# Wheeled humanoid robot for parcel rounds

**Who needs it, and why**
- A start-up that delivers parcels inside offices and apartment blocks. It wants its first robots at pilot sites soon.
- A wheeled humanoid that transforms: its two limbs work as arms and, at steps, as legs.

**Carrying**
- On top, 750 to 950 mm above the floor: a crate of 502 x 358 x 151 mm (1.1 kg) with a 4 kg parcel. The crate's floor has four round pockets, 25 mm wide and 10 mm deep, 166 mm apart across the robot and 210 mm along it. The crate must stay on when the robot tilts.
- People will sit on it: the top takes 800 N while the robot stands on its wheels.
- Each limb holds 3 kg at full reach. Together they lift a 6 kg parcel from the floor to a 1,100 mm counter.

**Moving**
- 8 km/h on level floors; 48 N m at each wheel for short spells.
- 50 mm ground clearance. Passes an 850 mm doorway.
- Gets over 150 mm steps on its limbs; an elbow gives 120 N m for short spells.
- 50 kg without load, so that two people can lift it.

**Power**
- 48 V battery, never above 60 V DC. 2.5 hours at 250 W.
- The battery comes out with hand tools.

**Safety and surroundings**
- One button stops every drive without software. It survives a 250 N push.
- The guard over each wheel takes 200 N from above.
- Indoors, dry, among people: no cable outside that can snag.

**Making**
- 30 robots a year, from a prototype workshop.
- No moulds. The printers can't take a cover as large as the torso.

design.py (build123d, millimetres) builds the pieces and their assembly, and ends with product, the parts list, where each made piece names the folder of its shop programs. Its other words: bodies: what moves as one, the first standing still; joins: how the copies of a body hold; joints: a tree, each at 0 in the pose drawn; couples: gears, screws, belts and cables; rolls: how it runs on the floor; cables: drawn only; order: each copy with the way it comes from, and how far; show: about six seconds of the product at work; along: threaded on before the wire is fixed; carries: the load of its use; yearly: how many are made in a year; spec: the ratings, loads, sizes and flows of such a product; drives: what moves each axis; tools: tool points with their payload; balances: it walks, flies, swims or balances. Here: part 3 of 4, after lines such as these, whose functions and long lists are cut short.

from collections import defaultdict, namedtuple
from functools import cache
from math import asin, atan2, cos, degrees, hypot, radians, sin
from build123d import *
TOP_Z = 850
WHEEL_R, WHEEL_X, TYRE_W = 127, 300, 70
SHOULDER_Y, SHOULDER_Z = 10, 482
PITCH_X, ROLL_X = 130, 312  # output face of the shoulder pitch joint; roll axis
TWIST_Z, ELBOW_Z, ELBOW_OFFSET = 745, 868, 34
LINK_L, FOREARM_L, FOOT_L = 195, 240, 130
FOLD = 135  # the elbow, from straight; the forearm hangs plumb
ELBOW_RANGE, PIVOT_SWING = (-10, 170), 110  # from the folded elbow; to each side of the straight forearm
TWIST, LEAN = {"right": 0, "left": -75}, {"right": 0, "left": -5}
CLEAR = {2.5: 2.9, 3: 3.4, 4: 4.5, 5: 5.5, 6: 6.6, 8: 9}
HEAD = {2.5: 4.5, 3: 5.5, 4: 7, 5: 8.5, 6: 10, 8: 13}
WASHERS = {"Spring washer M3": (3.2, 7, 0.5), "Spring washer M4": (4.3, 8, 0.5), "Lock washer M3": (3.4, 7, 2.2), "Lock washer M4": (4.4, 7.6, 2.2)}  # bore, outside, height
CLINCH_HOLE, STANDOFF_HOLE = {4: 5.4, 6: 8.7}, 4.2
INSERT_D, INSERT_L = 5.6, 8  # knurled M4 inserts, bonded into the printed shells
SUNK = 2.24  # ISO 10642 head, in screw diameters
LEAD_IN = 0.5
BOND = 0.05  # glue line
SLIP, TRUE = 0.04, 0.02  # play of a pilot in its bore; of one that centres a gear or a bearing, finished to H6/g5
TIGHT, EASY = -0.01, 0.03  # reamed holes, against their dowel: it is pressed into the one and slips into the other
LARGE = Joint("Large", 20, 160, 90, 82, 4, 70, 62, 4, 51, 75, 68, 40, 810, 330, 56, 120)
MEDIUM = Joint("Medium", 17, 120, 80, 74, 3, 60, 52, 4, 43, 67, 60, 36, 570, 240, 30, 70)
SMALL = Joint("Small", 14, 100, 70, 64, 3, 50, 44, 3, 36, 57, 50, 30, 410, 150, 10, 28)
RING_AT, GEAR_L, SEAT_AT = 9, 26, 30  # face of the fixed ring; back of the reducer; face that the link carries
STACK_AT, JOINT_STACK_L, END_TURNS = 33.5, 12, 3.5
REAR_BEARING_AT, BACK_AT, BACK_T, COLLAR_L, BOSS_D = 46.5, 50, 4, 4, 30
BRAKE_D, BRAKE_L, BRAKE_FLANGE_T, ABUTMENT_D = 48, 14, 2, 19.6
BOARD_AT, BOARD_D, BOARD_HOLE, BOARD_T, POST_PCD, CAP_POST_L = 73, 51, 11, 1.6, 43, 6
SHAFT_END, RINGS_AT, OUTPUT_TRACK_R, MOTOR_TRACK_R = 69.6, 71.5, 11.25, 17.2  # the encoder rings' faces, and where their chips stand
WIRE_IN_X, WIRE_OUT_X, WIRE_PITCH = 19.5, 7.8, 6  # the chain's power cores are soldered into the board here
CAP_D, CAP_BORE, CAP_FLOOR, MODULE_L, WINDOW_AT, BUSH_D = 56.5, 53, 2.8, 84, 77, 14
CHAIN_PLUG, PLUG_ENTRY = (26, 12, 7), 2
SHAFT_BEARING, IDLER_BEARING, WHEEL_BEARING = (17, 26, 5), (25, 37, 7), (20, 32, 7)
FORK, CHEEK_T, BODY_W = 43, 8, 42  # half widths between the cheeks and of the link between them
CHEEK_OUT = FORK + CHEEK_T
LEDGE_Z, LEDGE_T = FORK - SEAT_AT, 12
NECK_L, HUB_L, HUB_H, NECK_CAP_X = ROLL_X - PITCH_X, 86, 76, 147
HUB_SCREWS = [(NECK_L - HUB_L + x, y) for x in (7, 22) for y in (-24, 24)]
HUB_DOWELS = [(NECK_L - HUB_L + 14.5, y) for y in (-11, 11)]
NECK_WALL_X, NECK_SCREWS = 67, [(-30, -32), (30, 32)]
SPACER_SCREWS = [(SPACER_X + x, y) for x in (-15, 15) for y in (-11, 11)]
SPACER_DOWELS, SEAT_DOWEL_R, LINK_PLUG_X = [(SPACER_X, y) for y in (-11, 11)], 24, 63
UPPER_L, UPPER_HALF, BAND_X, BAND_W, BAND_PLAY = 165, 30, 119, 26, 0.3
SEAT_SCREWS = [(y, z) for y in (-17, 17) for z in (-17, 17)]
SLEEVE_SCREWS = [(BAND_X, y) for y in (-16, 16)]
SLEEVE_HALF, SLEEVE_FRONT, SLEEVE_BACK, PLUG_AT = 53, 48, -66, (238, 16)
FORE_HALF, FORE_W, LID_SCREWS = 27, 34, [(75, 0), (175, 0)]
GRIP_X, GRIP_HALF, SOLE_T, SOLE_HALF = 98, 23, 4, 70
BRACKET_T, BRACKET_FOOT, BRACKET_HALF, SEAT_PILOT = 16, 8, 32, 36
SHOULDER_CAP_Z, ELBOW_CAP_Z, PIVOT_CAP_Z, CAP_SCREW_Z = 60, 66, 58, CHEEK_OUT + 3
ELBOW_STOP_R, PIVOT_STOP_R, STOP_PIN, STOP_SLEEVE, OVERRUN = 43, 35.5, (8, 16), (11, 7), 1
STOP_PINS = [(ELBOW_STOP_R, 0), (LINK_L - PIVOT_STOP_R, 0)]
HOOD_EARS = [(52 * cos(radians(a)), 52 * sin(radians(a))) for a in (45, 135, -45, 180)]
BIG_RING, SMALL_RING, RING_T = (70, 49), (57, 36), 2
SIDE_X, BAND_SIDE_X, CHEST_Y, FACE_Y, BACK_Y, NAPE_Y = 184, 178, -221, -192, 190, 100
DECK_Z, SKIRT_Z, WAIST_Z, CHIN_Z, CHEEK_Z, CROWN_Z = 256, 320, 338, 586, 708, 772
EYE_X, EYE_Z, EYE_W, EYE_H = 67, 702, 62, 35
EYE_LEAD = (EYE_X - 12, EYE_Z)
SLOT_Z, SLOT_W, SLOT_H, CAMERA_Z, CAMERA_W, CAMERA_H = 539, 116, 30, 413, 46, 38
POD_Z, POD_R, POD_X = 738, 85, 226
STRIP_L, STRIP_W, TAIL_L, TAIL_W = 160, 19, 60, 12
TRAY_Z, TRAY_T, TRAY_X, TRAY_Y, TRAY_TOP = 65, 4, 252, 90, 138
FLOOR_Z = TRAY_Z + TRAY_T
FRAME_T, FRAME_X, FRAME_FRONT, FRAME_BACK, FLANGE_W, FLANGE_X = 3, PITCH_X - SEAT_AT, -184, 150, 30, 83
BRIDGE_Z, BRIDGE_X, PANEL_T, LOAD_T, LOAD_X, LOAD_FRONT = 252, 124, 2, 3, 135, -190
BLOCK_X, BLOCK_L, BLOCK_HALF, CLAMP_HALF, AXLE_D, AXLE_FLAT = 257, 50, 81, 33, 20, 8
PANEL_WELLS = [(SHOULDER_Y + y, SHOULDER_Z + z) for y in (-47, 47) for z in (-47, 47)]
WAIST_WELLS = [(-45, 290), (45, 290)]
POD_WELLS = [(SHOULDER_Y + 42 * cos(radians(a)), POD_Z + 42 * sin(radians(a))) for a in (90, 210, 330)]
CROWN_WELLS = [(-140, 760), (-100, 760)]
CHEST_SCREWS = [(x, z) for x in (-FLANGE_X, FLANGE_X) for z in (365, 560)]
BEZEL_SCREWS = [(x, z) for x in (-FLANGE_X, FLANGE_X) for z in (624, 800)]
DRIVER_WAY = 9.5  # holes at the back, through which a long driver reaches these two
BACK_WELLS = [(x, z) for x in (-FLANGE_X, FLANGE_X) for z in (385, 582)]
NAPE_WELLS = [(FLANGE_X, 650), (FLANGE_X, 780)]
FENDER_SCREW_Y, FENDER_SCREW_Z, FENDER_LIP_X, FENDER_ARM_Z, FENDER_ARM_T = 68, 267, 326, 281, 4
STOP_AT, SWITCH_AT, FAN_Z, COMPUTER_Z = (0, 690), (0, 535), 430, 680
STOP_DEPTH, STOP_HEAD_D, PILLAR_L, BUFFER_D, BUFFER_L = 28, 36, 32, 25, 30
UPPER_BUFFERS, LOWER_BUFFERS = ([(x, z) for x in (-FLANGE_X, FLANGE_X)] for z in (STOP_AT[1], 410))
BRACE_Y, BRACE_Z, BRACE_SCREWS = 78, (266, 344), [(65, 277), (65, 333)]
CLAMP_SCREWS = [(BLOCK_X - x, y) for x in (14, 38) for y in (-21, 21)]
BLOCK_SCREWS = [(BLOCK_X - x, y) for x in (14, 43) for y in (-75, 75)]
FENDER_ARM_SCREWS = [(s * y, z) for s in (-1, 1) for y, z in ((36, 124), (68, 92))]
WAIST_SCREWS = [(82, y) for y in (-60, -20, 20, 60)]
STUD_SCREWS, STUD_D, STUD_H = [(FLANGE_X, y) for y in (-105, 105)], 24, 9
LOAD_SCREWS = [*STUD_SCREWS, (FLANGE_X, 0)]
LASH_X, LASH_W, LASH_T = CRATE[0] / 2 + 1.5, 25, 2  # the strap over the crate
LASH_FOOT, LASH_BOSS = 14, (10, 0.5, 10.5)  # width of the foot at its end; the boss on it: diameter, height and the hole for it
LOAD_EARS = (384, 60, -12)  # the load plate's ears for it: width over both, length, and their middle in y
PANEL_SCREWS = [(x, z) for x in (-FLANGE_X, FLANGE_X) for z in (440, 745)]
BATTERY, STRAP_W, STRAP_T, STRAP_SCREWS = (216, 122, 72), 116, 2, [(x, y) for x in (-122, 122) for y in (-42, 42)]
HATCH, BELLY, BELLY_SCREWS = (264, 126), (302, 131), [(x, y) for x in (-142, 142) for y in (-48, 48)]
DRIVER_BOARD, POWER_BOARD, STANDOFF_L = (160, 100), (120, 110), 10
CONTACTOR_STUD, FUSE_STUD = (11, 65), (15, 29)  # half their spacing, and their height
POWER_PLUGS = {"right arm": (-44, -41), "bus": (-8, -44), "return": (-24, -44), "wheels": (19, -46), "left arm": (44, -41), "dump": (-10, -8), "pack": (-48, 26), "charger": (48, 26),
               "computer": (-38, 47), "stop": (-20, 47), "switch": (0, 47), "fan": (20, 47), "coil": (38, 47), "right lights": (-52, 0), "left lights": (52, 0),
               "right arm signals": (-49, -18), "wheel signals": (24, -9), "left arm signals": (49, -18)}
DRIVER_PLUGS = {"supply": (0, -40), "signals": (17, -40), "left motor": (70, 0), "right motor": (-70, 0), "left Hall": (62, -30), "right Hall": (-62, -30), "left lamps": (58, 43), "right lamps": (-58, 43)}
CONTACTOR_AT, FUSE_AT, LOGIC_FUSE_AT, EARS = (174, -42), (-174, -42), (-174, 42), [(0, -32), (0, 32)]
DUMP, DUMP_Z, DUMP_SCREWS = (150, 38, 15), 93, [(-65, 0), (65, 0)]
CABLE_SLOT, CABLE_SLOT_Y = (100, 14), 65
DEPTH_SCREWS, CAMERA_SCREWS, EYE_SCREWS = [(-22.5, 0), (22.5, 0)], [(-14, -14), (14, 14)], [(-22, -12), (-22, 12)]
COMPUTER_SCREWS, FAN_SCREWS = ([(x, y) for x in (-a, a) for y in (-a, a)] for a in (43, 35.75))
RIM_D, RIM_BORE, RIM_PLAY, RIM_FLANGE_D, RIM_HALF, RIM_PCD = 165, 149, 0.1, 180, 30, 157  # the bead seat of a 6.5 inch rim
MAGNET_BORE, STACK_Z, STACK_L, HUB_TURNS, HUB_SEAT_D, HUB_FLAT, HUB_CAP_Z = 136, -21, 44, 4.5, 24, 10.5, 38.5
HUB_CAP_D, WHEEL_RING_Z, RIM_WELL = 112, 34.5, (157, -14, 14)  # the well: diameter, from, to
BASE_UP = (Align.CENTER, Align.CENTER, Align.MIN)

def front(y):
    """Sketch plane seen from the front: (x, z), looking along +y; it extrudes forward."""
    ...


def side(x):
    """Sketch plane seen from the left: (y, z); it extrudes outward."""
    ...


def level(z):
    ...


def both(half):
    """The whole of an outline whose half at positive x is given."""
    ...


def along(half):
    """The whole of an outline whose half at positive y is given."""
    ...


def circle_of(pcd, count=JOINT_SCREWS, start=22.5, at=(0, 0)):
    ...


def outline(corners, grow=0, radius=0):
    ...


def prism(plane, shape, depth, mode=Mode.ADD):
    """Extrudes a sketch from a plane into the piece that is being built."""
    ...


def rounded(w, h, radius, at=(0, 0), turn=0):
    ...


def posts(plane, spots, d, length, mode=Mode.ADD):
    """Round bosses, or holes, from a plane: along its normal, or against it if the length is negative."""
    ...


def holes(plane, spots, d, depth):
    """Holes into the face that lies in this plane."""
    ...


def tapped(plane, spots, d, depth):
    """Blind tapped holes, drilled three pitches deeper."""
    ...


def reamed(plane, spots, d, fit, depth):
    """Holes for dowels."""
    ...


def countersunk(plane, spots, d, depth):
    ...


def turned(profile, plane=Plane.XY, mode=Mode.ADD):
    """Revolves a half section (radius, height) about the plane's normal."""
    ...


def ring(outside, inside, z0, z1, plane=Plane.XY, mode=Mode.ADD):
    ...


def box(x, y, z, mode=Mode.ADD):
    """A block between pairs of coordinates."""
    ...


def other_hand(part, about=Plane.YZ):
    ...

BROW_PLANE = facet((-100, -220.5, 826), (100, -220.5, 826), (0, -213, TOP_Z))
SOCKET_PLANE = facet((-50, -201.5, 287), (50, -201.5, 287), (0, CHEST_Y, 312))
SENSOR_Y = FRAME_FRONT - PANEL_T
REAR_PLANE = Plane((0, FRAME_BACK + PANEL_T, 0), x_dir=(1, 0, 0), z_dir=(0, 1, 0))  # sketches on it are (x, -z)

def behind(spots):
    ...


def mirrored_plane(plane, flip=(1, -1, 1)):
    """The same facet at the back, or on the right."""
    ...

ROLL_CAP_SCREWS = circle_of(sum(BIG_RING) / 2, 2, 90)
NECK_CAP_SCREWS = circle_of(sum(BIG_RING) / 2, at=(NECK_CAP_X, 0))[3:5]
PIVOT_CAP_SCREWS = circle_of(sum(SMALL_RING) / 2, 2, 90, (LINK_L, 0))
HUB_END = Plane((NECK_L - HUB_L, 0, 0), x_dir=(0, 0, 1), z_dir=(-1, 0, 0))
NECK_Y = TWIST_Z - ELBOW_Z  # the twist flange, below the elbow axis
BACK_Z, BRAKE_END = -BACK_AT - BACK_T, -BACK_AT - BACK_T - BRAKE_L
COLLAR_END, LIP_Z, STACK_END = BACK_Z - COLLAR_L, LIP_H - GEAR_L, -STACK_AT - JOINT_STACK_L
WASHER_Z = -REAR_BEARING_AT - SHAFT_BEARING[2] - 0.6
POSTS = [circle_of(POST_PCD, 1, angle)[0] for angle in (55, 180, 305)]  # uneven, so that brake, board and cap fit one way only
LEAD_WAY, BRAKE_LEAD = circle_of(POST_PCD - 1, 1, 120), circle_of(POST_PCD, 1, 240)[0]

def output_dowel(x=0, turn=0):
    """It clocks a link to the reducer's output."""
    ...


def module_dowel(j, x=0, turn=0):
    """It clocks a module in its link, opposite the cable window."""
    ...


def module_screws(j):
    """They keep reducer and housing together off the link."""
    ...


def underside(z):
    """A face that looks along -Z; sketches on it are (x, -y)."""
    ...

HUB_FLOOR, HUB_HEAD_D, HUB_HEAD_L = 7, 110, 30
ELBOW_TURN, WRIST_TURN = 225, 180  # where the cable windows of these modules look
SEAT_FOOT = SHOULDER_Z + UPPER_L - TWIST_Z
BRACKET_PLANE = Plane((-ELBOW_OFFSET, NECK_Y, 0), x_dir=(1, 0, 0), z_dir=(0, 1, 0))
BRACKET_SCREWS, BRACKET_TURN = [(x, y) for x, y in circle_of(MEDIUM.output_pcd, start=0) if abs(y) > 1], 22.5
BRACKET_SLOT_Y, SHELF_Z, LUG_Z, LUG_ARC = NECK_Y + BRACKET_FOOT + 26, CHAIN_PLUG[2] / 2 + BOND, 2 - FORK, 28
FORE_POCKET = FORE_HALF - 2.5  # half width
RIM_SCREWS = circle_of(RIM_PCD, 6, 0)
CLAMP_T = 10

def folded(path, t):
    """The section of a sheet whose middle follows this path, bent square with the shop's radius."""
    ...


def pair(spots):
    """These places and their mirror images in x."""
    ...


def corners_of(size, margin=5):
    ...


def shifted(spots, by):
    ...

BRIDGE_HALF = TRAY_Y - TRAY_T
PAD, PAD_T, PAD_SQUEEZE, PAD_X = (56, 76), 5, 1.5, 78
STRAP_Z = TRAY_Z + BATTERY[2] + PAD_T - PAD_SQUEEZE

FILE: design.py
@cache
def make_left_side_frame():
    x, low, high = FRAME_X - FRAME_T / 2, BRIDGE_Z + FRAME_T / 2, TOP_Z - LOAD_T - FRAME_T / 2
    fore, aft, lip, bend = FRAME_FRONT + FRAME_T / 2, FRAME_BACK - FRAME_T / 2, FRAME_X - FLANGE_W, 2 * FRAME_T + 3
    windows = ([(-160, 365), (-80, 365), (-80, 600), (-160, 600)], [(-55, 365), (75, 365), (75, 410), (-55, 410)], [(-55, 555), (75, 555), (75, 690), (-55, 690)], [(95, 365), (128, 365), (128, 690), (95, 690)],
               [(-160, 625), (-80, 625), (-80, 738), (-160, 738)], [(-160, 782), (-15, 782), (-15, 822), (-160, 822)], [(70, 712), (128, 712), (128, 822), (35, 822), (35, 760)], [(-75, 317), (42, 317), (42, 335), (-75, 335)])
    with BuildPart() as frame:
        prism(side(FRAME_X), outline([(-76, BRIDGE_Z + bend), (76, BRIDGE_Z + bend), (FRAME_BACK - bend, 340), (FRAME_BACK - bend, 820), (120, TOP_Z - LOAD_T - bend), (-150, TOP_Z - LOAD_T - bend), (FRAME_FRONT + bend, 820), (FRAME_FRONT + bend, 340)]), -FRAME_T)
        prism(front(76), folded([(x, BRIDGE_Z + bend), (x, low), (lip, low)], FRAME_T), 152)
        prism(front(120), folded([(x, TOP_Z - LOAD_T - bend), (x, high), (lip, high)], FRAME_T), 270)
        prism(level(340), folded([(x, FRAME_FRONT + bend), (x, fore), (lip, fore)], FRAME_T), 480)
        prism(level(340), folded([(x, FRAME_BACK - bend), (x, aft), (lip, aft)], FRAME_T), 480)
        web = side(FRAME_X)
        for window in windows:
            prism(web, outline(window, 0, 8), -FRAME_T, Mode.SUBTRACT)
        holes(web, [(SHOULDER_Y, SHOULDER_Z)], LARGE.body + 0.5, FRAME_T)
        for y, z in circle_of(LARGE.mount_pcd) + module_dowel(LARGE):  # the sheet is clamped between module and tube; their screws and dowel pass through open notches
            prism(web, rounded(CLEAR[4] + 0.1 * LARGE.mount_pcd, CLEAR[4], CLEAR[4], (SHOULDER_Y + 0.9 * y, SHOULDER_Z + 0.9 * z), degrees(atan2(z, y))), -FRAME_T, Mode.SUBTRACT)
        holes(web, [(SHOULDER_Y, POD_Z)], 56, FRAME_T)
        holes(web, BRACE_SCREWS, CLEAR[4], FRAME_T)
        holes(web, PANEL_WELLS + WAIST_WELLS + POD_WELLS + CROWN_WELLS, CLINCH_HOLE[4], FRAME_T)
        holes(level(BRIDGE_Z + FRAME_T), WAIST_SCREWS, CLEAR[6], FRAME_T)
        holes(level(TOP_Z - LOAD_T), LOAD_SCREWS, CLINCH_HOLE[4], FRAME_T)
        holes(front(FRAME_FRONT), CHEST_SCREWS + BEZEL_SCREWS, CLEAR[4], FRAME_T)
        holes(front(FRAME_FRONT), PANEL_SCREWS, CLINCH_HOLE[4], FRAME_T)
        posts(front(FRAME_BACK), PANEL_SCREWS + BACK_WELLS + NAPE_WELLS, CLINCH_HOLE[4], FRAME_T, Mode.SUBTRACT)
        posts(front(FRAME_BACK), UPPER_BUFFERS + LOWER_BUFFERS, CLINCH_HOLE[6], FRAME_T, Mode.SUBTRACT)
        posts(front(FRAME_BACK), CHEST_SCREWS + BEZEL_SCREWS, DRIVER_WAY, FRAME_T, Mode.SUBTRACT)
    return frame.part


def make_right_side_frame():
    return other_hand(make_left_side_frame())


TUBE_WINDOWS = [(0, s * (PITCH_X - WINDOW_AT)) for s in (-1, 1)]


def make_shoulder_tube():
    """It spans the side frames and carries both pitch modules."""
    end, r = FRAME_X - FRAME_T, (LARGE.body + SLIP) / 2
    with BuildPart() as tube:
        turned(along([(r, end - LEAD_IN), (r + LEAD_IN, end), (LARGE.flange / 2, end), (LARGE.flange / 2, end - 19), (r + 3, end - 19)]))
        for face in (level(end), underside(-end)):
            tapped(face, circle_of(LARGE.mount_pcd), 4, 13)
            reamed(face, module_dowel(LARGE), 3, EASY, 7)
        holes(side(r + 3), TUBE_WINDOWS, BUSH_D, 6)
    return tube.part


def make_sensor_plate():
    """It braces the frame's front and carries the cameras and the eye displays."""
    face = front(SENSOR_Y)
    with BuildPart() as plate:
        prism(face, rounded(186, 470, 6, (0, 580)), -PANEL_T)
        for z0, z1 in ((356, 386), (442, 516), (562, 672), (732, 800)):
            prism(face, rounded(128, z1 - z0, 8, (0, (z0 + z1) / 2)), -PANEL_T, Mode.SUBTRACT)
        holes(face, CHEST_SCREWS + BEZEL_SCREWS + PANEL_SCREWS, CLEAR[4], PANEL_T)
        holes(face, shifted(DEPTH_SCREWS, (0, SLOT_Z)) + shifted(CAMERA_SCREWS, (0, CAMERA_Z)) + pair(shifted(EYE_SCREWS, (EYE_X, EYE_Z))), CLEAR[3], PANEL_T)
        holes(face, [(0, SLOT_Z), (0, CAMERA_Z), *pair([EYE_LEAD])], 12, PANEL_T)
    return plate.part


def make_computer_plate():
    """It braces the frame's back and carries the computer and the fan."""
    face = front(FRAME_BACK)
    with BuildPart() as plate:
        prism(face, rounded(186, 460, 6, (0, 582)), -PANEL_T)
        for z0, z1 in ((492, 615), (655, 705), (745, 790)):
            prism(face, rounded(128, z1 - z0, 8, (0, (z0 + z1) / 2)), -PANEL_T, Mode.SUBTRACT)
        holes(face, [(0, FAN_Z)], 76, PANEL_T)
        holes(face, PANEL_SCREWS + BACK_WELLS + pair(NAPE_WELLS) + shifted(COMPUTER_SCREWS, (0, COMPUTER_Z)) + shifted(FAN_SCREWS, (0, FAN_Z)), CLEAR[4], PANEL_T)
        holes(face, UPPER_BUFFERS + LOWER_BUFFERS, CLEAR[6], PANEL_T)
        holes(face, CHEST_SCREWS + BEZEL_SCREWS, DRIVER_WAY, PANEL_T)
    return plate.part


STOP_PLANE = REAR_PLANE.offset(PILLAR_L + PANEL_T)


def make_stop_channel():
    """It carries the stop button between two buffers, so that neither a blow on it nor the robot's weight meets a shell."""
    y, z = STOP_PLANE.origin.Y - PANEL_T / 2, STOP_AT[1]
    with BuildPart() as channel:
        prism(side(-96), folded([(y - 15, z - 23), (y, z - 23), (y, z + 23), (y - 15, z + 23)], PANEL_T), 192)
        holes(STOP_PLANE, behind([STOP_AT]), 22.5, PANEL_T)
        holes(STOP_PLANE, behind(UPPER_BUFFERS), CLEAR[6], PANEL_T)
    return channel.part


def make_buffer():
    """The robot lies on four of these for service."""
    with BuildPart() as buffer:
        turned([(0, -12), (3, -12), (3, 0), (BUFFER_D / 2, 0), (BUFFER_D / 2, BUFFER_L - 2), (BUFFER_D / 2 - 2, BUFFER_L), (0, BUFFER_L)])
    return buffer.part


def make_load_plate():
    with BuildPart() as plate:
        prism(level(TOP_Z), rounded(2 * LOAD_X, FRAME_BACK - LOAD_FRONT, 2, (0, (FRAME_BACK + LOAD_FRONT) / 2)), -LOAD_T)
        prism(level(TOP_Z), rounded(*LOAD_EARS[:2], 10, (0, LOAD_EARS[2])), -LOAD_T)
        for s in (-1, 1):
            prism(level(TOP_Z), rounded(LASH_T + 2, 2 * LASH_W, 1, (s * (LASH_X + LASH_T / 2), LASH_W / 2 - 1)), -LOAD_T, Mode.SUBTRACT)  # open at the ear's rear edge
        holes(level(TOP_Z), pair([(LASH_X + LASH_T / 2, 0)]), LASH_BOSS[2], LOAD_T)
        countersunk(level(TOP_Z), pair(LOAD_SCREWS[-1:]), 4, LOAD_T)
        holes(level(TOP_Z), pair(STUD_SCREWS), CLEAR[4], LOAD_T)
    return plate.part


def make_load_stud():
    """Four of these stand in the crate's floor and keep it in place when the robot leans"""
    with BuildPart() as stud:
        turned([(0, 0), (STUD_D / 2, 0), (STUD_D / 2, STUD_H - 3), (STUD_D / 2 - 3, STUD_H), (0, STUD_H)])
        countersunk(level(STUD_H), [(0, 0)], 4, STUD_H)
    return stud.part


def make_fender_arm():
    t, half = FENDER_ARM_T, 78
    with BuildPart() as arm:
        prism(front(half), folded([(BLOCK_X + t / 2, 82), (BLOCK_X + t / 2, FENDER_ARM_Z - t / 2), (FENDER_LIP_X - t / 2, FENDER_ARM_Z - t / 2), (FENDER_LIP_X - t / 2, FENDER_SCREW_Z - 8)], t), 2 * half)
        prism(side(BLOCK_X), outline(both([(52, 80), (40, 96)])), t, Mode.SUBTRACT)
        holes(side(BLOCK_X + t), [(0, WHEEL_R)], 47, t)
        prism(side(BLOCK_X), rounded(108, 96, 20, (0, 211)), t, Mode.SUBTRACT)
        prism(level(FENDER_ARM_Z), rounded(34, 100, 8, ((BLOCK_X + FENDER_LIP_X) / 2, 0)), -t, Mode.SUBTRACT)
        holes(side(BLOCK_X + t), FENDER_ARM_SCREWS, CLEAR[5], t)
        holes(side(FENDER_LIP_X), [(s * FENDER_SCREW_Y, FENDER_SCREW_Z) for s in (-1, 1)], 4, t)
    return arm.part


def bare_board(size):
    with BuildPart() as board:
        prism(Plane.XY, rounded(*size, 3), BOARD_T)
        holes(level(BOARD_T), corners_of(size), 3.2, BOARD_T)
    return board.part


def make_wheel_driver():
    return bare_board(DRIVER_BOARD)


def make_power_board():
    return bare_board(POWER_BOARD)


# ---------------------------------------------------------------- bought units and standard parts
def unit(w, l, h, spots=(), d=3, radius=3):
    """A unit in a case, with tapped holes in its back."""
    with BuildPart() as case:
        prism(Plane.XY, rounded(w, l, radius), h)
        if spots:
            posts(Plane.XY, spots, d, 8, Mode.SUBTRACT)
    return case.part


def make_battery():
    with BuildPart() as pack:
        add(unit(*BATTERY, radius=6))
        chamfer(pack.faces().sort_by(Axis.Z)[-1].edges(), 2)
    return pack.part


def make_computer():
    with BuildPart() as computer:
        add(unit(110, 110, 52, COMPUTER_SCREWS, 4, 8))
        for k in range(-4, 5):
            box((10 * k - 3, 10 * k + 3), (-55, 55), (38, 52), Mode.SUBTRACT)
    return computer.part


def make_fan():
    with BuildPart() as fan:
        add(unit(80, 80, 25, radius=4))
        holes(level(25), FAN_SCREWS, CLEAR[4], 25)
        ring(76, 32, 0, 25, mode=Mode.SUBTRACT)
        with Locations((0, 0, 12)), PolarLocations(27, 7):
            Box(23, 14, 1.2, rotation=(40, 0, 0))
    return fan.part


def make_depth_camera():
    with BuildPart() as camera:
        add(unit(90, 25, 25, DEPTH_SCREWS, 3, 12))
        holes(level(25), [(-25, 0), (0, 0), (25, 0), (37, 0)], 8, 1)
    return camera.part


def make_camera():
    with BuildPart() as camera:
        add(unit(38, 38, 14, CAMERA_SCREWS))
        posts(level(14), [(0, 0)], 16, 17)
    return camera.part


def make_eye_display():
    return unit(66, 40, 14, EYE_SCREWS)


def make_range_sensor():
    return unit(20, 7, 4, radius=1)


def make_long_led_strip():
    return unit(STRIP_L - 12, 8, 2, radius=1)


def make_short_led_strip():
    return unit(TAIL_L - 12, 8, 2, radius=1)


def make_lamp_module():
    return unit(36, 26, 6)


def make_charging_socket():
    with BuildPart() as socket:
        add(unit(58, 22, 4, radius=2))
        for x in (-15, 15):
            box((x - 8, x + 8), (-4, 4), (4, 5))
    return socket.part


def make_speaker():
    with BuildPart() as speaker:
        turned([(0, -5), (6, -5), (21, 0), (25, 0), (25, -3), (15, -11), (15, -20), (0, -20)])
    return speaker.part


def eared(w, l, studs):
    """A unit on a foot with two screw holes, and two terminal studs on top."""
    spacing, height = studs
    with BuildPart() as case:
        prism(Plane.XY, rounded(20, 76, 4), 4)
        prism(Plane.XY, rounded(w, l, 6), height - 9)
        posts(level(height), [(0, -spacing), (0, spacing)], 6, -9)
        holes(level(4), EARS, CLEAR[4], 4)
    return case.part


def make_contactor():
    return eared(42, 46, CONTACTOR_STUD)


def make_fuse():
    return eared(24, 50, FUSE_STUD)


def panel_button(d, head, height, depth):
    with BuildPart() as button:
        turned([(0, -depth), (d / 2, -depth), (d / 2, 0), (d / 2 + 3, 0), (d / 2 + 3, 2), (d / 2 - 2, 3), (d / 2 - 2, height / 2), (head / 2, height / 2 + 0.5), (head / 2, height - 2), (head / 2 - 3, height), (0, height)])
    return button.part


def make_stop_button():
    return panel_button(22, STOP_HEAD_D, 22, STOP_DEPTH)


def make_main_switch():
    return panel_button(19, 16, 7, 30)


def hex_nut(d, flats, height):
    with BuildPart() as nut:
        with BuildSketch():
            RegularPolygon(flats / 2, 6, major_radius=False)
            Circle(d / 2, mode=Mode.SUBTRACT)
        extrude(amount=height)
    return nut.part


def bearing_ring(size, outer):
    """The balls are drawn as a ridge on the outer ring, which runs in the inner ring's raceway."""
    d, outside, width = size
    land, middle = {17: 19.9, 20: 23.8, 25: 28.8}[d] / 2, width / 2
    r, far = (land + 0.05, outside / 2) if outer else (land, d / 2)
    with BuildPart() as race:
        turned([(far, 0), (r, 0), (r, middle - 1), (r - 0.6, middle), (r, middle + 1), (r, width), (far, width)])
    return race.part


KEY = {2.5: 2, 3: 2.5, 4: 3, 5: 4, 6: 5, 8: 6}


@cache
def screw(name):
    """A standard screw by its name, such as ISO4762 M4x12."""
    kind, size = name.split()
    d, length = map(float, size.lstrip("M").split("x"))
    r = d / 2
    if kind == "ISO4762":
        head, key = [(r, 0), (HEAD[d] / 2, 0), (HEAD[d] / 2, 0.9 * d), (HEAD[d] / 2 - 0.1 * d, d), (0, d)], KEY[d]
    elif kind == "ISO7380":
        rim = {2.5: 4.7, 3: 5.7, 4: 7.6, 5: 9.5, 6: 10.5}[d] / 2
        head, key = [(r, 0), (rim, 0), (rim, 0.08 * d), (0.9 * rim, 0.22 * d), (0.45 * d, 0.55 * d), (0, 0.55 * d)], {2.5: 1.5, 3: 2, 4: 2.5, 5: 3, 6: 4}[d]
    else:
        head, key = [(r, -0.62 * d), (SUNK * r, 0), (0, 0)], {3: 2, 4: 2.5}[d]
    tip = [(0, -length), (0.77 * r, -length), (r, 0.12 * d - length)]
    with BuildPart() as part:
        turned(tip + head)
        with BuildSketch(level(head[-1][1])):
            RegularPolygon(key / 2, 6, major_radius=False)
        extrude(amount=-0.45 * d, mode=Mode.SUBTRACT)
    return part.part


def washer(name):
    inside, outside, height = WASHERS[name]
    with BuildPart() as part:
        ring(outside, inside, 0, height)
    return part.part


def dowel(d, length):
    with BuildPart() as pin:
        Cylinder(d / 2, length, align=BASE_UP)
        chamfer(pin.edges().filter_by(GeomType.CIRCLE), 0.1 * d)
    return pin.part


def make_cable_bush():
    """Its barb snaps behind the wall."""
    r = BUSH_D / 2 - 0.05
    with BuildPart() as bush:
        turned([(5.8, -5.8), (r - 0.4, -5.8), (r + 0.45, -4.1), (r + 0.45, -3.9), (r, -3.9), (r, 0), (r + 1.5, 0), (r + 1.5, 1.5), (6.6, 1.5), (5.8, 0.5)])
    return bush.part


def clinch_nut(d):
    r, height = {4: (3.95, 2), 6: (5.5, 4)}[d]
    with BuildPart() as nut:
        turned([(d / 2, -0.9), (CLINCH_HOLE[d] / 2, -0.9), (CLINCH_HOLE[d] / 2, 0), (r, 0), (r, height), (d / 2, height)])
    return nut.part


def make_threaded_insert():
    with BuildPart() as insert:
        ring(INSERT_D, 4, 0, INSERT_L)
    return insert.part


def make_standoff():
    with BuildPart() as standoff:
        ring(STANDOFF_HOLE, 3, 0, STANDOFF_L)
    return standoff.part


# ---------------------------------------------------------------- putting it together
PLACES, BODIES, JOINS = defaultdict(list), defaultdict(list, frame=[]), []
JOINTS, COUPLES, DRIVES, TOOLS, CABLES, WHEELS, LAMPS, STRIPS = ([] for _ in range(8))
UP, DOWN, FORWARD, BACKWARD = (0, 0, 1), (0, 0, -1), (0, -1, 0), (0, 1, 0)
HERE, OVER = Location(), Rot(180, 0, 0)
HANDS = {"left": 1, "right": -1}


def point(frame, at=(0, 0, 0)):
    return [round(v, 3) for v in (frame * Pos(at)).position]


def heading(frame, way):
    return [round(b - a, 6) for a, b in zip(frame.position, (frame * Pos(way)).position)]


def on_side(plane, s):
    return plane if s > 0 else mirrored_plane(plane, (-1, 1, 1))

class Bench:
    """Pieces in one frame and on one body, in the order in which they are fitted."""

    def __init__(self, name, frame=HERE, body="frame"):
        self.name, self.frame, self.body, self.steps = name, frame, body, []

    def place(self, piece, at=HERE, body=None, **joins):
        PLACES[piece].append(self.frame * at)
        copy = f"{piece}-{len(PLACES[piece])}"
        BODIES[body or self.body].append(copy)
        JOINS.extend([copy, other, how] for how, other in joins.items())
        return copy

    def step(self, copies, way, travel, at=HERE):
        self.steps.append({"put": copies, "from": heading(self.frame * at, way), "travel": travel} if self.steps else {"put": copies})

    def put(self, piece, at=HERE, way=UP, travel=30, body=None, **joins):
        """One piece, which comes from that way of its own frame."""
        copy = self.place(piece, at, body, **joins)
        self.step([copy], way, travel, at)
        return copy

    def many(self, piece, plane, spots, travel, body=None, way=UP, **joins):
        copies = [self.place(piece, plane.location * Pos(spot), body, **joins) for spot in spots]
        self.step(copies, way, travel, plane.location)
        return copies

    def screws(self, standard, plane, spots, body=None, sunk=0, on=None):
        """Screws whose heads bear on this plane. on: the kind of washer under them."""
        thread, length = standard.split()[1].split("x")
        if on:
            self.many(f"{on} {thread}", plane, spots, sunk + 2, body)
            plane = plane.offset(WASHERS[f"{on} {thread}"][2])
        return self.many(f"Screw {standard}", plane, spots, float(length) + sunk + 2, body)

    def inserts(self, plane, spots, shell):
        self.many("Threaded insert", plane, spots, INSERT_L + 2, way=DOWN, glue=shell)

    def dowels(self, d, length, plane, spots, depth, part, body=None):
        """Dowels that are pressed this deep into a part's face."""
        return self.many(f"Dowel {d}x{length}", plane.offset(-depth), spots, depth + 2, body, press=part)

    def plug(self, a, b, way, travel, flat=UP, **joins):
        """A chain plug in the middle of a straight run of cable. flat: where its broad faces look."""
        run = (Vector(b) - Vector(a)).normalized()
        at = Plane((Vector(a) + Vector(b)) / 2, x_dir=run, z_dir=Vector(flat) - run * run.dot(Vector(flat))).location
        self.step([self.place("Chain plug", at, **joins)], way, travel)

    def bearing(self, number, at, inner_body, outer_body, way, shaft=None, seat=None, travel=12, fit="press"):
        inner = self.place(f"Bearing {number} inner", at, inner_body, **({fit: shaft} if shaft else {}))
        outer = self.place(f"Bearing {number} outer", at, outer_body, **({"glue": seat} if seat else {}))
        self.step([inner, outer], way, travel)
        return inner, outer

    def add(self, group, way, travel):
        """A group that was built aside."""
        self.steps.append({"group": group.name, "steps": group.steps})
        self.step([f"@{group.name}"], way, travel)

    def go_on(self, moves, at=HERE):
        """Further straight moves of the last step's way out."""
        if moves:
            last = self.steps.pop()
            self.steps.append({"put": last["put"], "path": [[v * last["travel"] for v in last["from"]], *(heading(self.frame * at, move) for move in moves)]})


def lead(d, *stations, finish="black rubber"):
    """A cable through stations (body, frame, corners...); each corner is bent to three diameters' radius."""
    corners = [(body, Vector(point(frame, at))) for body, frame, *spots in stations for at in spots]
    ways = [(b[1] - a[1]).normalized() for a, b in zip(corners, corners[1:])]
    through = [(*corners[0], ways[0])]
    for (body, at), before, after in zip(corners[1:], ways, ways[1:]):
        half = radians(before.get_angle(after)) / 2
        reach = 3.1 * d * sin(half) / cos(half)
        through += [(body, at - before * reach, before), (body, at + after * reach, after)] if reach > 0.3 else [(body, at, after)]
    through.append((*corners[-1], ways[-1]))
    CABLES.append({"d": d, "finish": finish, "through": [[body, [round(v, 2) for v in at], [round(v, 4) for v in way]] for body, at, way in through]})


def plugged(d, before, run, after):
    """Two leads that meet in the chain plug in the middle of run: (body, frame, start, end). before and after are their other stations."""
    body, frame, a, b = run
    middle, half = (Vector(a) + Vector(b)) / 2, (Vector(b) - Vector(a)).normalized() * (CHAIN_PLUG[0] / 2 - PLUG_ENTRY)
    lead(d, *before, (body, frame, a, tuple(middle - half)))
    lead(d, (body, frame, tuple(middle + half), b), *after)


def unfolded(hand, axis):
    """An axis has its whole range once the limb is straight and clear of the body; folded, the controller keeps it off the wheel, the torso and itself."""
    clear = {"roll": 90} if axis == "pitch" else {"pitch": 90 - LEAN[hand]}
    return {f"{hand} {other}": angle for other, angle in (clear | {"elbow": FOLD, "pivot": 180 - FOLD}).items() if other != axis}


def joint_module(j, name, frame, inner, outer, housed_in, axis, reach, rpm, carried):
    """The joint from body inner to body outer. Its housing lies in one of them; its output, clocked to the frame carried, bears the other."""
    x, y, _ = heading(frame.inverse() * carried, (1, 0, 0))
    clocked, on_board = Rot(0, 0, degrees(atan2(y, x))), [(x, -y) for x, y in POSTS]
    output, spinning, size = (outer if housed_in == inner else inner), f"{name} rotor", j.name
    rotating, module = Bench(f"{name} shaft", frame, spinning), Bench(f"{name} module", frame, housed_in)
    shaft = rotating.put("Rotor shaft")
    rotating.put("Tube guide", way=DOWN, travel=7, glue=shaft)
    magnets = rotating.put(f"{size} rotor", travel=42, glue=shaft)
    _, locating = rotating.bearing(6803, Pos(0, 0, -GEAR_L - 3), spinning, housed_in, UP, shaft, travel=26)
    rotating.bearing(6803, Pos(0, 0, -REAR_BEARING_AT - SHAFT_BEARING[2]), spinning, housed_in, DOWN, shaft, travel=25)
    housing = module.put(f"{size} housing")
    module.dowels(3, 12, underside(-SEAT_AT), module_dowel(j), SEAT_AT - GEAR_L, housing)
    wound = module.put(f"{size} stator", travel=28, glue=housing)
    module.put("Wave washer", Pos(0, 0, WASHER_Z), travel=32)
    module.add(rotating, UP, 48)
    plate = module.put(f"{size} bearing plate", travel=26, glue=locating)
    JOINS.append([plate, housing, "glue"])
    cam = module.put(f"{size} wave generator", travel=20, body=spinning, press=shaft)
    module.step([module.place("Brake"), module.place("Brake disc", body=spinning, press=shaft)], DOWN, 20)
    module.many("Board post", underside(BACK_Z - BRAKE_FLANGE_T), on_board, 22)
    module.put("Motor encoder ring", way=DOWN, travel=10, body=spinning, glue=shaft)
    reducer = Bench(f"{name} reducer", frame, housed_in)  # its dowel is pressed while an anvil still reaches the flange's back
    hat, gear = reducer.place(f"{size} flexspline"), reducer.place(f"{size} circular spline", clocked, output)
    reducer.step([hat, gear], UP, 24)
    reducer.dowels(5, 10, Plane(clocked), output_dowel(), 3.5, gear, output)
    module.add(reducer, UP, 24)
    module.screws("ISO4762 M3x20", level(-RING_AT), module_screws(j), sunk=RING_AT)
    tube = module.put("Cable tube", travel=76, body=output, glue=gear)
    module.put("Output encoder ring", way=DOWN, travel=6, body=output, glue=tube)
    module.put("Joint driver", underside(-BOARD_AT).location, travel=6)
    module.many("Cap post", underside(-BOARD_AT - BOARD_T), on_board, 8)
    module.cap = module.put("Module cap", way=DOWN, travel=30)
    module.screws("ISO7380 M2.5x8", underside(-MODULE_L), on_board)
    for d, (x, y), z in ((3, LEAD_WAY[0], STACK_END - END_TURNS), (1.5, BRAKE_LEAD, BRAKE_END + 4)):
        lead(d, (housed_in, frame, (x, y, z), (x, y, -BOARD_AT)), finish="red plastic")
    if j is not SMALL:  # the onward lead's power cores arch from the board into the tube, inside the cap's spigot
        for s in (-1, 1):
            start, end, top = (WIRE_OUT_X, s * WIRE_PITCH / 2), (-3.2, -s * 1.5), -BOARD_AT - BOARD_T - 10
            lead(1.9, (housed_in, frame, (*start, -BOARD_AT - BOARD_T), (*start, top), (*end, top), (*end, -RINGS_AT)), finish="red plastic" if s > 0 else "black plastic")
    sense = round(Vector(axis).dot(Vector(heading(frame, UP))))
    JOINTS.append({"name": name, "type": "hinge", "on": inner, "moves": outer, "at": point(frame), "axis": axis, "range": reach, "after": unfolded(*name.split())})
    JOINTS.append({"name": spinning, "type": "hinge", "on": housed_in, "moves": spinning, "at": point(frame, (0, 0, -40)), "axis": heading(frame, UP)})
    COUPLES.append({"follows": spinning, "drive": name, "ratio": (j.ratio + 1) * sense * (1 if housed_in == inner else -1), "between": [cam, gear if housed_in == inner else hat], "unit": True})
    DRIVES.append({"joint": name, "by": [wound, magnets], "rated": j.rated, "peak": j.peak, "speed": 6 * rpm, "brake": True})
    return module


def seat_module(bench, module, j, at, length=30):
    """A module goes onto its ledge, and its ring is screwed down."""
    bench.add(module, heading(at, UP), 96)
    bench.screws(f"ISO4762 M{j.mount_screw}x{length}", Plane(at * Pos(0, 0, -RING_AT)), circle_of(j.mount_pcd), module.body, RING_AT)


def screw_output(bench, j, x):
    bench.screws(f"ISO4762 M{j.output_screw}x12", level(CHEEK_OUT - j.output_screw), circle_of(j.output_pcd, at=(x, 0)), sunk=j.output_screw)


def idler_bearings(bench, cheek, modules):
    """In the far cheek of a fork, on the cap of each module."""
    for x, module in modules:
        bench.bearing(6805, OVER * Pos(x, 0, FORK), module.body, bench.body, DOWN, module.cap, cheek, fit="glue")


def cover(bench, piece, caps, travel, ways=((), ())):
    """A cover on each cheek, its screws, and the trim rings over them. ways: the further moves of the front and the rear one, out of a recess."""
    for face, further in zip((HERE, OVER), ways):
        shell = bench.put(piece, face, travel=travel)
        bench.go_on(further, face)
        for x, top, ring_name, spots in caps:
            groove = top - RING_T + 0.5
            bench.screws("ISO7380 M3x10", Plane(face * Pos(0, 0, CAP_SCREW_Z)), spots, sunk=groove - CAP_SCREW_Z, on="Spring washer")
            bench.put(ring_name, face * Pos(x, 0, groove + BOND), travel=5, glue=shell)
            bench.go_on(further if x else (), face)


def limb(robot, torso, hand, s):
    """One limb: its pitch module goes into the torso's frame; the rest is built aside and hung between the shoulder's cheeks."""
    shoulder, upper, elbow, link, fore, foot = (f"{hand} {body}" for body in ("shoulder", "upper arm", "elbow block", "short link", "forearm", "foot"))
    pitch_at = Plane((s * PITCH_X, SHOULDER_Y, SHOULDER_Z), x_dir=BACKWARD, z_dir=(s, 0, 0)).location
    leaning = Pos(0, SHOULDER_Y, SHOULDER_Z) * Rot(LEAN[hand], 0, 0) * Pos(0, -SHOULDER_Y, -SHOULDER_Z)
    neck_at = leaning * Plane((s * ROLL_X, SHOULDER_Y, SHOULDER_Z), x_dir=(-s, 0, 0), z_dir=FORWARD).location
    upper_at = leaning * Plane((s * ROLL_X, SHOULDER_Y, SHOULDER_Z), x_dir=UP, z_dir=FORWARD).location
    twist_at = leaning * Plane((s * ROLL_X, SHOULDER_Y, TWIST_Z), x_dir=BACKWARD, z_dir=UP).location
    elbow_at = twist_at * Rot(0, 0, TWIST[hand]) * Plane((ELBOW_OFFSET, 0, -NECK_Y), x_dir=(1, 0, 0), z_dir=(0, -1, 0)).location
    link_at = elbow_at * Rot(0, 0, 90 - FOLD)
    fore_at = link_at * Pos(LINK_L, 0, 0) * Rot(0, 0, FOLD - 180)
    foot_at = fore_at * Pos(FOREARM_L, 0, 0)
    across, seated = heading(elbow_at, UP), Pos(0, 0, FORK)
    elbow_seat, wrist_seat = seated * Rot(0, 0, ELBOW_TURN), Pos(FOREARM_L, 0, FORK) * Rot(0, 0, WRIST_TURN)
    # The straight runs of the limb's cable that carry its plugs. In upper arm, elbow and forearm one half of each plug is bonded to the metal, so that it can't beat about
    entry, board = -BOARD_AT - BOARD_T - 2.5, FORK - BOARD_AT - BOARD_T - 2.5
    in_neck, in_arm, in_elbow = ((150, 0, 0), (92, 0, 28)), [(BAND_X + x, 0, -BODY_W - SHELF_Z) for x in (-19, 19)], [(-ELBOW_OFFSET, y, 0) for y in (-115, -71)]
    in_link, in_forearm = ((LINK_PLUG_X - 16, 0, 47.3), (LINK_PLUG_X + 16, 0, 47.3)), [(x, FORE_POCKET - SHELF_Z, -22) for x in (90, 160)]

    pitch = joint_module(LARGE, f"{hand} pitch", pitch_at, "frame", shoulder, "frame", [1, 0, 0], [-180 - LEAN[hand], 180 - LEAN[hand]], 21, leaning * pitch_at * Rot(0, 0, 180))
    roll = joint_module(LARGE, f"{hand} roll", upper_at * seated, shoulder, upper, upper, heading(leaning, (0, s, 0)), [-10, 190], 21, neck_at)
    twist = joint_module(MEDIUM, f"{hand} twist", twist_at, upper, elbow, upper, heading(leaning, UP), [-180 - TWIST[hand], 180 - TWIST[hand]], 34, elbow_at * BRACKET_PLANE.location * Rot(0, 0, BRACKET_TURN))
    bend = joint_module(LARGE, f"{hand} elbow", elbow_at * elbow_seat, elbow, link, elbow, across, list(ELBOW_RANGE), 34, link_at)
    pivot = joint_module(MEDIUM, f"{hand} pivot", fore_at * seated, link, fore, fore, across, [180 - FOLD - PIVOT_SWING, 180 - FOLD + PIVOT_SWING], 34, link_at)
    wrist = joint_module(SMALL, f"{hand} wrist", fore_at * wrist_seat, fore, foot, fore, across, [-90, 90], 84, foot_at)
    seat_module(torso, pitch, LARGE, pitch_at, 35)

    lower = Bench(f"{hand} forearm", fore_at, fore)
    beam = lower.put("Forearm")
    seat_module(lower, pivot, MEDIUM, seated)
    seat_module(lower, wrist, SMALL, wrist_seat)
    lower.plug(*in_forearm, DOWN, 26, BACKWARD, glue=beam)
    outward = HERE if s > 0 else OVER
    lid = Bench(f"{hand} forearm lid", fore_at * outward, fore)
    lid.inserts(level(2), LID_SCREWS, lid.put("Outer forearm lid"))
    lower.add(lid, (0, 0, s), 42)
    lower.put("Inner forearm lid", outward * OVER, travel=42)
    lower.screws("ISO7380 M4x12", Plane(outward * OVER * Pos(0, 0, 5)), LID_SCREWS, sunk=36)

    lower.frame, lower.body = foot_at, foot
    cheeks = [lower.put("Driven foot cheek", travel=24)]
    screw_output(lower, SMALL, 0)
    lower.put("Grip bar", Pos(GRIP_X, 0, 0), DOWN, 70)
    cheeks.append(lower.put("Idler foot cheek", OVER, travel=12))
    for face in (HERE, OVER):
        lower.screws("ISO4762 M6x35", Plane(face * Pos(0, 0, CHEEK_OUT - 6)), [(GRIP_X, 0)], sunk=6)
    idler_bearings(lower, cheeks[1], [(0, wrist)])
    for face, cheek in zip((HERE, OVER), cheeks):
        lower.put("Foot cover", face, travel=6, glue=cheek)
        lower.put("Sole", face * Plane((FOOT_L - SOLE_T, 0, (CHEEK_OUT + GRIP_HALF) / 2), x_dir=(0, 1, 0), z_dir=(1, 0, 0)).location, travel=6, glue=cheek)
    TOOLS.append({"on": cheeks[0], "at": point(foot_at, (FOOT_L, 0, 0)), "payload_kg": 3})

    arm = Bench(f"{hand} arm", upper_at, upper)
    beam = arm.put("Upper arm")
    arm.dowels(5, 10, side(UPPER_L), [(0, -SEAT_DOWEL_R)], 5, beam)
    seat_module(arm, roll, LARGE, seated)
    arm.plug(*in_arm, DOWN, 14, glue=beam)
    arm.frame = twist_at
    seat = arm.put("Twist seat", travel=8)
    arm.many("Cable bush", side((MEDIUM.body + SLIP) / 2 + 3), [(0, -WINDOW_AT)], 8, snap=seat)
    arm.screws("ISO4762 M5x16", level(SEAT_FOOT + 6), SEAT_SCREWS, sunk=62)
    seat_module(arm, twist, MEDIUM, HERE)
    arm.frame = upper_at
    sleeve = arm.put("Upper arm sleeve", way=(1, 0, 0), travel=300)
    for face, sunk in ((level(BODY_W + 3), 4), (underside(-BODY_W - 3), 22)):
        arm.screws("ISO7380 M4x12", face, SLEEVE_SCREWS, sunk=sunk, on="Spring washer")
    arm.put("Arm band", Pos(0, 0, BOND - BAND_PLAY), way=(1, 0, 0), travel=160, glue=sleeve)
    arm.put("Sleeve plug", Pos(*PLUG_AT, SLEEVE_FRONT), travel=6, glue=sleeve)

    arm.frame, arm.body = elbow_at, elbow
    bracket = arm.put("Elbow bracket", way=(0, 1, 0), travel=9)
    for row in (1, -1):  # they come in from the side, under the ring and its lugs
        arm.screws("ISO4762 M4x16", BRACKET_PLANE.offset(BRACKET_FOOT), [(x, y) for x, y in BRACKET_SCREWS if row * y > 0])
        arm.go_on([(0, 0, -30 * row)])
    seat_module(arm, bend, LARGE, elbow_seat)
    arm.plug(*in_elbow, DOWN, 36, glue=bracket)
    arm.put("Elbow hood", way=(-1, 0, 0), travel=80)
    arm.put("Elbow back", way=(1, 0, 0), travel=62)
    arm.screws("ISO7380 M3x10", level(LEDGE_Z + 4), HOOD_EARS, sunk=26, on="Spring washer")

    arm.frame, arm.body = link_at, link
    arm.put("Driven link cheek", travel=9)
    screw_output(arm, LARGE, 0)
    strut = Bench(f"{hand} link spacer", link_at, link)
    spacer = strut.put("Link spacer")
    for face in (level(FORK), underside(-FORK)):
        strut.dowels(5, 10, face, SPACER_DOWELS, 5, spacer)
    arm.add(strut, DOWN, 100)
    arm.screws("ISO4762 M4x12", level(CHEEK_OUT - 4), SPACER_SCREWS, sunk=4)
    arm.add(lower, DOWN, 120)
    screw_output(arm, MEDIUM, LINK_L)
    arm.plug(*in_link, UP, 10)
    stops = Bench(f"{hand} stop cheek", link_at * OVER, link)
    cheek = stops.put("Idler link cheek")
    for pin, (x, y) in zip(stops.dowels(*STOP_PIN, underside(FORK), STOP_PINS, CHEEK_T, cheek), STOP_PINS):
        stops.put("Stop sleeve", underside(FORK - 0.5).location * Pos(x, y), travel=10, glue=pin)
    arm.add(stops, DOWN, 12)
    arm.screws("ISO4762 M4x12", underside(4 - CHEEK_OUT), SPACER_SCREWS, sunk=4)
    idler_bearings(arm, cheek, [(0, bend), (LINK_L, pivot)])
    cover(arm, "Link cover", [(0, ELBOW_CAP_Z, "Large trim ring", ROLL_CAP_SCREWS), (LINK_L, PIVOT_CAP_Z, "Small trim ring", PIVOT_CAP_SCREWS)], 60)

    def hang():
        outward = [(-220, 0, 0)]
        robot.frame, robot.body = leaning * pitch_at, shoulder
        pinned = Bench(f"{hand} shoulder hub", robot.frame, shoulder)
        hub = pinned.put("Shoulder hub", Rot(0, 0, 180))
        pinned.frame = neck_at
        for face in (level(FORK), underside(-FORK)):
            pinned.dowels(8, 16, face, HUB_DOWELS, CHEEK_T + 0.5, hub)
        robot.add(pinned, UP, 60)
        robot.screws("ISO4762 M4x16", level(HUB_FLOOR), circle_of(LARGE.output_pcd), sunk=HUB_L - HUB_FLOOR)
        robot.frame, robot.name = neck_at, f"{hand} neck"
        robot.plug(*in_neck, (-1, 0, 0), 45)
        robot.put("Neck sleeve", way=(-1, 0, 0), travel=90)
        robot.screws("ISO7380 M4x10", HUB_END.offset(3), NECK_SCREWS, sunk=26, on="Spring washer")
        robot.put("Driven shoulder cheek", travel=10)
        robot.screws("ISO4762 M5x16", level(CHEEK_OUT - 5), HUB_SCREWS, sunk=5)
        robot.add(arm, DOWN, 10)
        robot.go_on(outward)
        screw_output(robot, LARGE, 0)
        cheek = robot.put("Idler shoulder cheek", OVER, travel=12)
        robot.screws("ISO4762 M5x16", underside(5 - CHEEK_OUT), HUB_SCREWS, sunk=5)
        idler_bearings(robot, cheek, [(0, roll)])
        cover(robot, "Shoulder cover", [(0, SHOULDER_CAP_Z, "Large trim ring", ROLL_CAP_SCREWS), (NECK_CAP_X, SHOULDER_CAP_Z, "Large trim ring", NECK_CAP_SCREWS)], 9, (outward, [(-57, 0, 0), (0, 0, 120)] if TWIST[hand] else outward))
        robot.frame, robot.body = HERE, "frame"

    # 48 V, CAN and the run line, from board to board. Each module comes with a lead through its window and one through its hollow shaft; they meet in the chain plugs
    mouth, tube_end = (WIRE_IN_X, 0, entry), (-2.3, 0, -RINGS_AT - 1.5)
    lead(5, ("frame", HERE, *power(f"{hand} arm", 60), (s * 53, 88, 380)), ("frame", pitch_at, (78, 0, entry), mouth))
    plugged(5, [("frame", pitch_at, tube_end, (0, 0, -50))], (shoulder, neck_at, *in_neck),
            [(shoulder, neck_at, (70, 0, 48), (52, 0, 48), (25, 0, 51), (-2.3, 0, 51), (-2.3, 0, 10)), (upper, upper_at * seated, tube_end)])
    plugged(5, [(upper, upper_at, (WIRE_IN_X, 0, board), (68, 0, board))], (upper, upper_at, *in_arm), [(upper, upper_at, (162, 0, -54), (TWIST_Z - SHOULDER_Z + entry, 0, -54)), (upper, twist_at, mouth)])
    plugged(5, [(upper, twist_at, tube_end, (0, 0, -50))], (elbow, elbow_at, *in_elbow), [(elbow, elbow_at, (-ELBOW_OFFSET, -52, -28), (-ELBOW_OFFSET, -ELBOW_OFFSET, board)), (elbow, elbow_at * elbow_seat, mouth)])
    plugged(4.5, [(elbow, elbow_at * elbow_seat, tube_end), (link, link_at, (-2.5, 0, 10), (-2.5, 0, 48.5), (30, 0, 48.5))], (link, link_at, *in_link),
            [(link, link_at, (100, 0, 48.5), (LINK_L + 2.5, 0, 48.5), (LINK_L + 2.5, 0, 10)), (fore, fore_at * seated, tube_end)])
    plugged(4.5, [(fore, fore_at, (WIRE_IN_X, 0, board), (31, 0, board), (50, 0, -27), (70, 15, -23))], (fore, fore_at, *in_forearm),
            [(fore, fore_at, (179, 15, -23), (196, 0, -27), (FOREARM_L - 30, 0, board), (FOREARM_L - WIRE_IN_X, 0, board))])
    return hang


def wheel(robot, hand, s):
    """A hub motor, built aside and clamped in its block."""
    body, half = f"{hand} wheel", Rot(0, 0, 90 - 90 * s)
    at = half * Plane((WHEEL_X, 0, WHEEL_R), x_dir=BACKWARD, z_dir=(1, 0, 0)).location
    core, motor = Bench(f"{hand} hub stator", at), Bench(f"{hand} hub motor", at, body)
    axle = core.put("Axle")
    wound = core.put("Hub stator", travel=36, press=axle)
    core.put("Hall board", Pos(0, 0, STACK_Z - HUB_TURNS - BOND) * Rot(0, 0, 60), DOWN, 6, glue=wound)
    _, outer = core.bearing(6804, Pos(0, 0, RIM_HALF - 1), "frame", body, UP, axle)
    _, inner = core.bearing(6804, Pos(0, 0, -RIM_HALF - 7), "frame", body, DOWN, axle, travel=66)
    rim = motor.put("Rim")
    magnets = motor.put("Magnet ring", way=DOWN, travel=56, glue=rim)
    tyre = motor.put("Tyre", way=DOWN, travel=70, glue=rim)
    motor.add(core, DOWN, 70)
    lid = motor.put("Side cover", way=DOWN, travel=70)
    JOINS.extend([[outer, rim, "glue"], [inner, lid, "glue"]])
    motor.screws("ISO7380 M4x12", underside(-RIM_HALF - 3), RIM_SCREWS)
    motor.put("Shaft seal", Pos(0, 0, -RIM_HALF - 8) * OVER, travel=60, press=lid)
    dish = motor.put("Wheel cover", travel=8, glue=rim)
    motor.put("Wheel ring", Pos(0, 0, WHEEL_RING_Z + BOND), travel=8, glue=dish)
    motor.put("Hub cap", Pos(0, 0, HUB_CAP_Z + BOND) * Rot(0, 0, 63), travel=6, glue=dish)
    robot.frame = half
    robot.put("Axle block", travel=50)
    robot.screws("ISO7380 M6x16", underside(TRAY_Z), BLOCK_SCREWS)
    robot.put("Fender arm", way=(1, 0, 0), travel=10)
    robot.screws("ISO7380 M5x12", side(BLOCK_X + FENDER_ARM_T), FENDER_ARM_SCREWS)
    robot.add(motor, (1, 0, 0), 130)
    robot.put("Axle clamp", travel=10, clamp=axle)
    robot.screws("ISO4762 M8x25", level(WHEEL_R + AXLE_FLAT + CLAMP_T), CLAMP_SCREWS)
    robot.frame = HERE
    JOINTS.append({"name": body, "type": "hinge", "on": "frame", "moves": body, "at": point(at), "axis": [1, 0, 0]})
    DRIVES.append({"joint": body, "by": [wound, magnets], "rated": 25, "peak": 48, "speed": 6 * 209, "brake": False})
    WHEELS.append([body, tyre])
    # three phases and the Hall lead, out through the axle
    lead(6, ("frame", at, (0, 45, -9.5), (0, -1.8, -9.5), (0, -1.8, -122)), ("frame", HERE, (s * 135, 0, 194), *driver(f"{hand} motor", 38)[::-1]))
    lead(3, ("frame", at, (0, 50, STACK_Z - HUB_TURNS - 1), (0, 42, STACK_Z - HUB_TURNS - 1), (0, 28, -18), (0, 3.2, -17.6), (0, 3.2, -102)), ("frame", HERE, (s * 185, -8, 165), (s * 110, -30, 180), *driver(f"{hand} Hall", 24)[::-1]), finish="yellow plastic")


DRIVER_Z, POWER_Z = STRAP_Z + STANDOFF_L, BRIDGE_Z - FRAME_T + STANDOFF_L


def power(plug, rise):
    """A plug of the power board, and the point where its lead bends off."""
    return [(*POWER_PLUGS[plug], POWER_Z + BOARD_T + z) for z in (1, rise)]


def driver(plug, rise):
    return [(*DRIVER_PLUGS[plug], DRIVER_Z + BOARD_T + z) for z in (1, rise)]


def stud(at, studs, sense, z):
    return [(at[0], at[1] + sense * studs[0], height) for height in (FLOOR_Z + studs[1], z)]


def harness():
    """The cables of the base and the torso"""
    def run(d, *corners, finish="black rubber"):
        lead(d, ("frame", HERE, *corners), finish=finish)

    end, rack, inside = -BATTERY[0] / 2, (FRAME_BACK - 20, COMPUTER_Z - 55), FRAME_FRONT + 20
    run(5, (end, -20, 114), (-140, -20, 114), (-140, -57, 150), *stud(FUSE_AT, FUSE_STUD, -1, 150)[::-1], finish="red plastic")
    run(5, *stud(FUSE_AT, FUSE_STUD, 1, 172), (-120, -64, 172), (0, -64, 172), *stud(CONTACTOR_AT, CONTACTOR_STUD, -1, 172)[::-1], finish="red plastic")
    run(5, *stud(CONTACTOR_AT, CONTACTOR_STUD, 1, 212), (-42, -62, 212), (-42, -97, 212), (-12, -97, 295), *power("bus", 34)[::-1], finish="red plastic")
    run(5, (end, 20, 114), (-150, 20, 114), (-150, 20, 200), (-56, -50, 200), (-56, -103, 200), (-24, -103, 302), *power("return", 41)[::-1])
    run(7, *power("wheels", 44), (19, -100, 305), (50, -100, 205), (50, -45, 200), *driver("supply", 45)[::-1])
    run(3, *power("wheel signals", 24), (24, CABLE_SLOT_Y, 285), (24, CABLE_SLOT_Y, 215), *driver("signals", 28)[::-1], finish="yellow plastic")
    for hand, s in HANDS.items():  # these two run on in the sleeve of the limb's lead
        run(2.5, *power(f"{hand} arm signals", 30), (s * 47, -1, 338), (s * 48.5, 23, 350), finish="yellow plastic")
    run(5, *stud(FUSE_AT, FUSE_STUD, 1, 122), *stud(LOGIC_FUSE_AT, FUSE_STUD, -1, 122)[::-1], finish="red plastic")
    run(3, *power("pack", 24), (-42, CABLE_SLOT_Y, 285), (-42, CABLE_SLOT_Y, 222), (-140, 57, 185), *stud(LOGIC_FUSE_AT, FUSE_STUD, 1, 150)[::-1], finish="red plastic")
    wall = BRIDGE_HALF - DUMP[2] / 2 - 1
    run(4, *power("dump", 28), (-10, CABLE_SLOT_Y, 289), (-10, CABLE_SLOT_Y, 215), (-95, wall, 150), (-95, wall, DUMP_Z), (-DUMP[0] / 2, wall, DUMP_Z))
    run(3, *power("coil", 24), (38, 66, 285), (38, 66, 222), (136, -20, 170), (136, -42, 110), (CONTACTOR_AT[0] - 21, -42, 110))
    run(4, *power("charger", 60), (10, -120, 320), point(SOCKET_PLANE.location, (0, -12, -45)), point(SOCKET_PLANE.location, (0, -12, -10)))
    for at in LAMPS:
        x, y, _ = at.position
        run(3, *driver("left lamps" if x > 0 else "right lamps", 26), (0.6 * x, 0.5 * y, 181), point(at, (0, 0, -30)), point(at, (0, 0, -8)))
    for at in STRIPS:
        x, y, z = at.position
        s, high = (1 if x > 0 else -1), z > WAIST_Z
        way = [(s * 70, -120, 400), (s * 120, -120, 440)] if high else [(s * 75, y / 4, 326), (s * 115, y / 4, 326)]
        run(2.5, *power("left lights" if s > 0 else "right lights", 65), *way, point(at, (0, 0, -20)), point(at, (0, 0, -3.5)))
    run(6, *power("computer", 60), (-38, 80, 400), (-38, 80, 570), (-38, rack[0], 595), (-38, *rack))
    run(2.5, *power("fan", 98), (30, FRAME_BACK - 12, 360), (30, FRAME_BACK - 12, FAN_Z - 40))
    contacts = STOP_PLANE.origin.Y - STOP_DEPTH + 4
    run(4, *power("stop", 60), (-20, 100, 400), (-20, 100, 540), (0, contacts, 590), (0, contacts, STOP_AT[1] - 11))
    run(4, *power("switch", 60), (0, 100, 400), (0, 100, SWITCH_AT[1]), (0, BACK_Y - 30, SWITCH_AT[1]))
    run(4, (0, *rack), (0, rack[0], 590), (0, 60, 575), (0, -120, SLOT_Z), (0, SENSOR_Y, SLOT_Z))
    run(4, (15, *rack), (15, rack[0], 590), (15, -120, 560), (0, -130, CAMERA_Z), (0, SENSOR_Y, CAMERA_Z))
    for s in (-1, 1):
        top = (s * 20, rack[0], COMPUTER_Z + 55)
        run(3, (s * 55, rack[0], EYE_Z), (s * 70, rack[0], EYE_Z), (s * 70, 60, EYE_Z), (s * EYE_LEAD[0], inside, EYE_Z), (s * EYE_LEAD[0], SENSOR_Y, EYE_Z))
        run(3, top, (s * 20, rack[0], 775), (s * 80, 66, 775), (s * 125, 60, 770), (s * 170, SHOULDER_Y, POD_Z), (s * (POD_X - 25), SHOULDER_Y, POD_Z))
    run(2.5, (0, rack[0], COMPUTER_Z + 55), (0, rack[0], 828), (0, inside, 828), point(BROW_PLANE.location, (0, 0, -6)))


def battery_drawer(robot):
    """With the robot on its back, four screws free the pack and the wheel driver; the hatch also opens the way to the fuses and the contactor."""
    drawer, strap = Bench("battery drawer"), Bench("strap")
    sheet = strap.put("Battery strap")
    strap.many("Standoff", level(STRAP_Z), corners_of(DRIVER_BOARD), 12, way=DOWN, press=sheet)
    strap.many("Battery pad", level(STRAP_Z - PAD_T), pair([(PAD_X, 0)]), 8, way=DOWN, glue=sheet)
    plate = drawer.put("Belly plate")
    drawer.put("Battery", Pos(0, 0, TRAY_Z), travel=10, glue=plate)
    drawer.add(strap, UP, 80)
    drawer.screws("ISO7380 M4x8", level(TRAY_Z + STRAP_T), STRAP_SCREWS, on="Lock washer")
    drawer.put("Wheel driver", Pos(0, 0, DRIVER_Z), travel=6)
    drawer.screws("ISO7380 M3x10", level(DRIVER_Z + BOARD_T), corners_of(DRIVER_BOARD))
    robot.add(drawer, DOWN, 125)
    robot.screws("ISO7380 M6x12", underside(TRAY_Z - TRAY_T), BELLY_SCREWS)
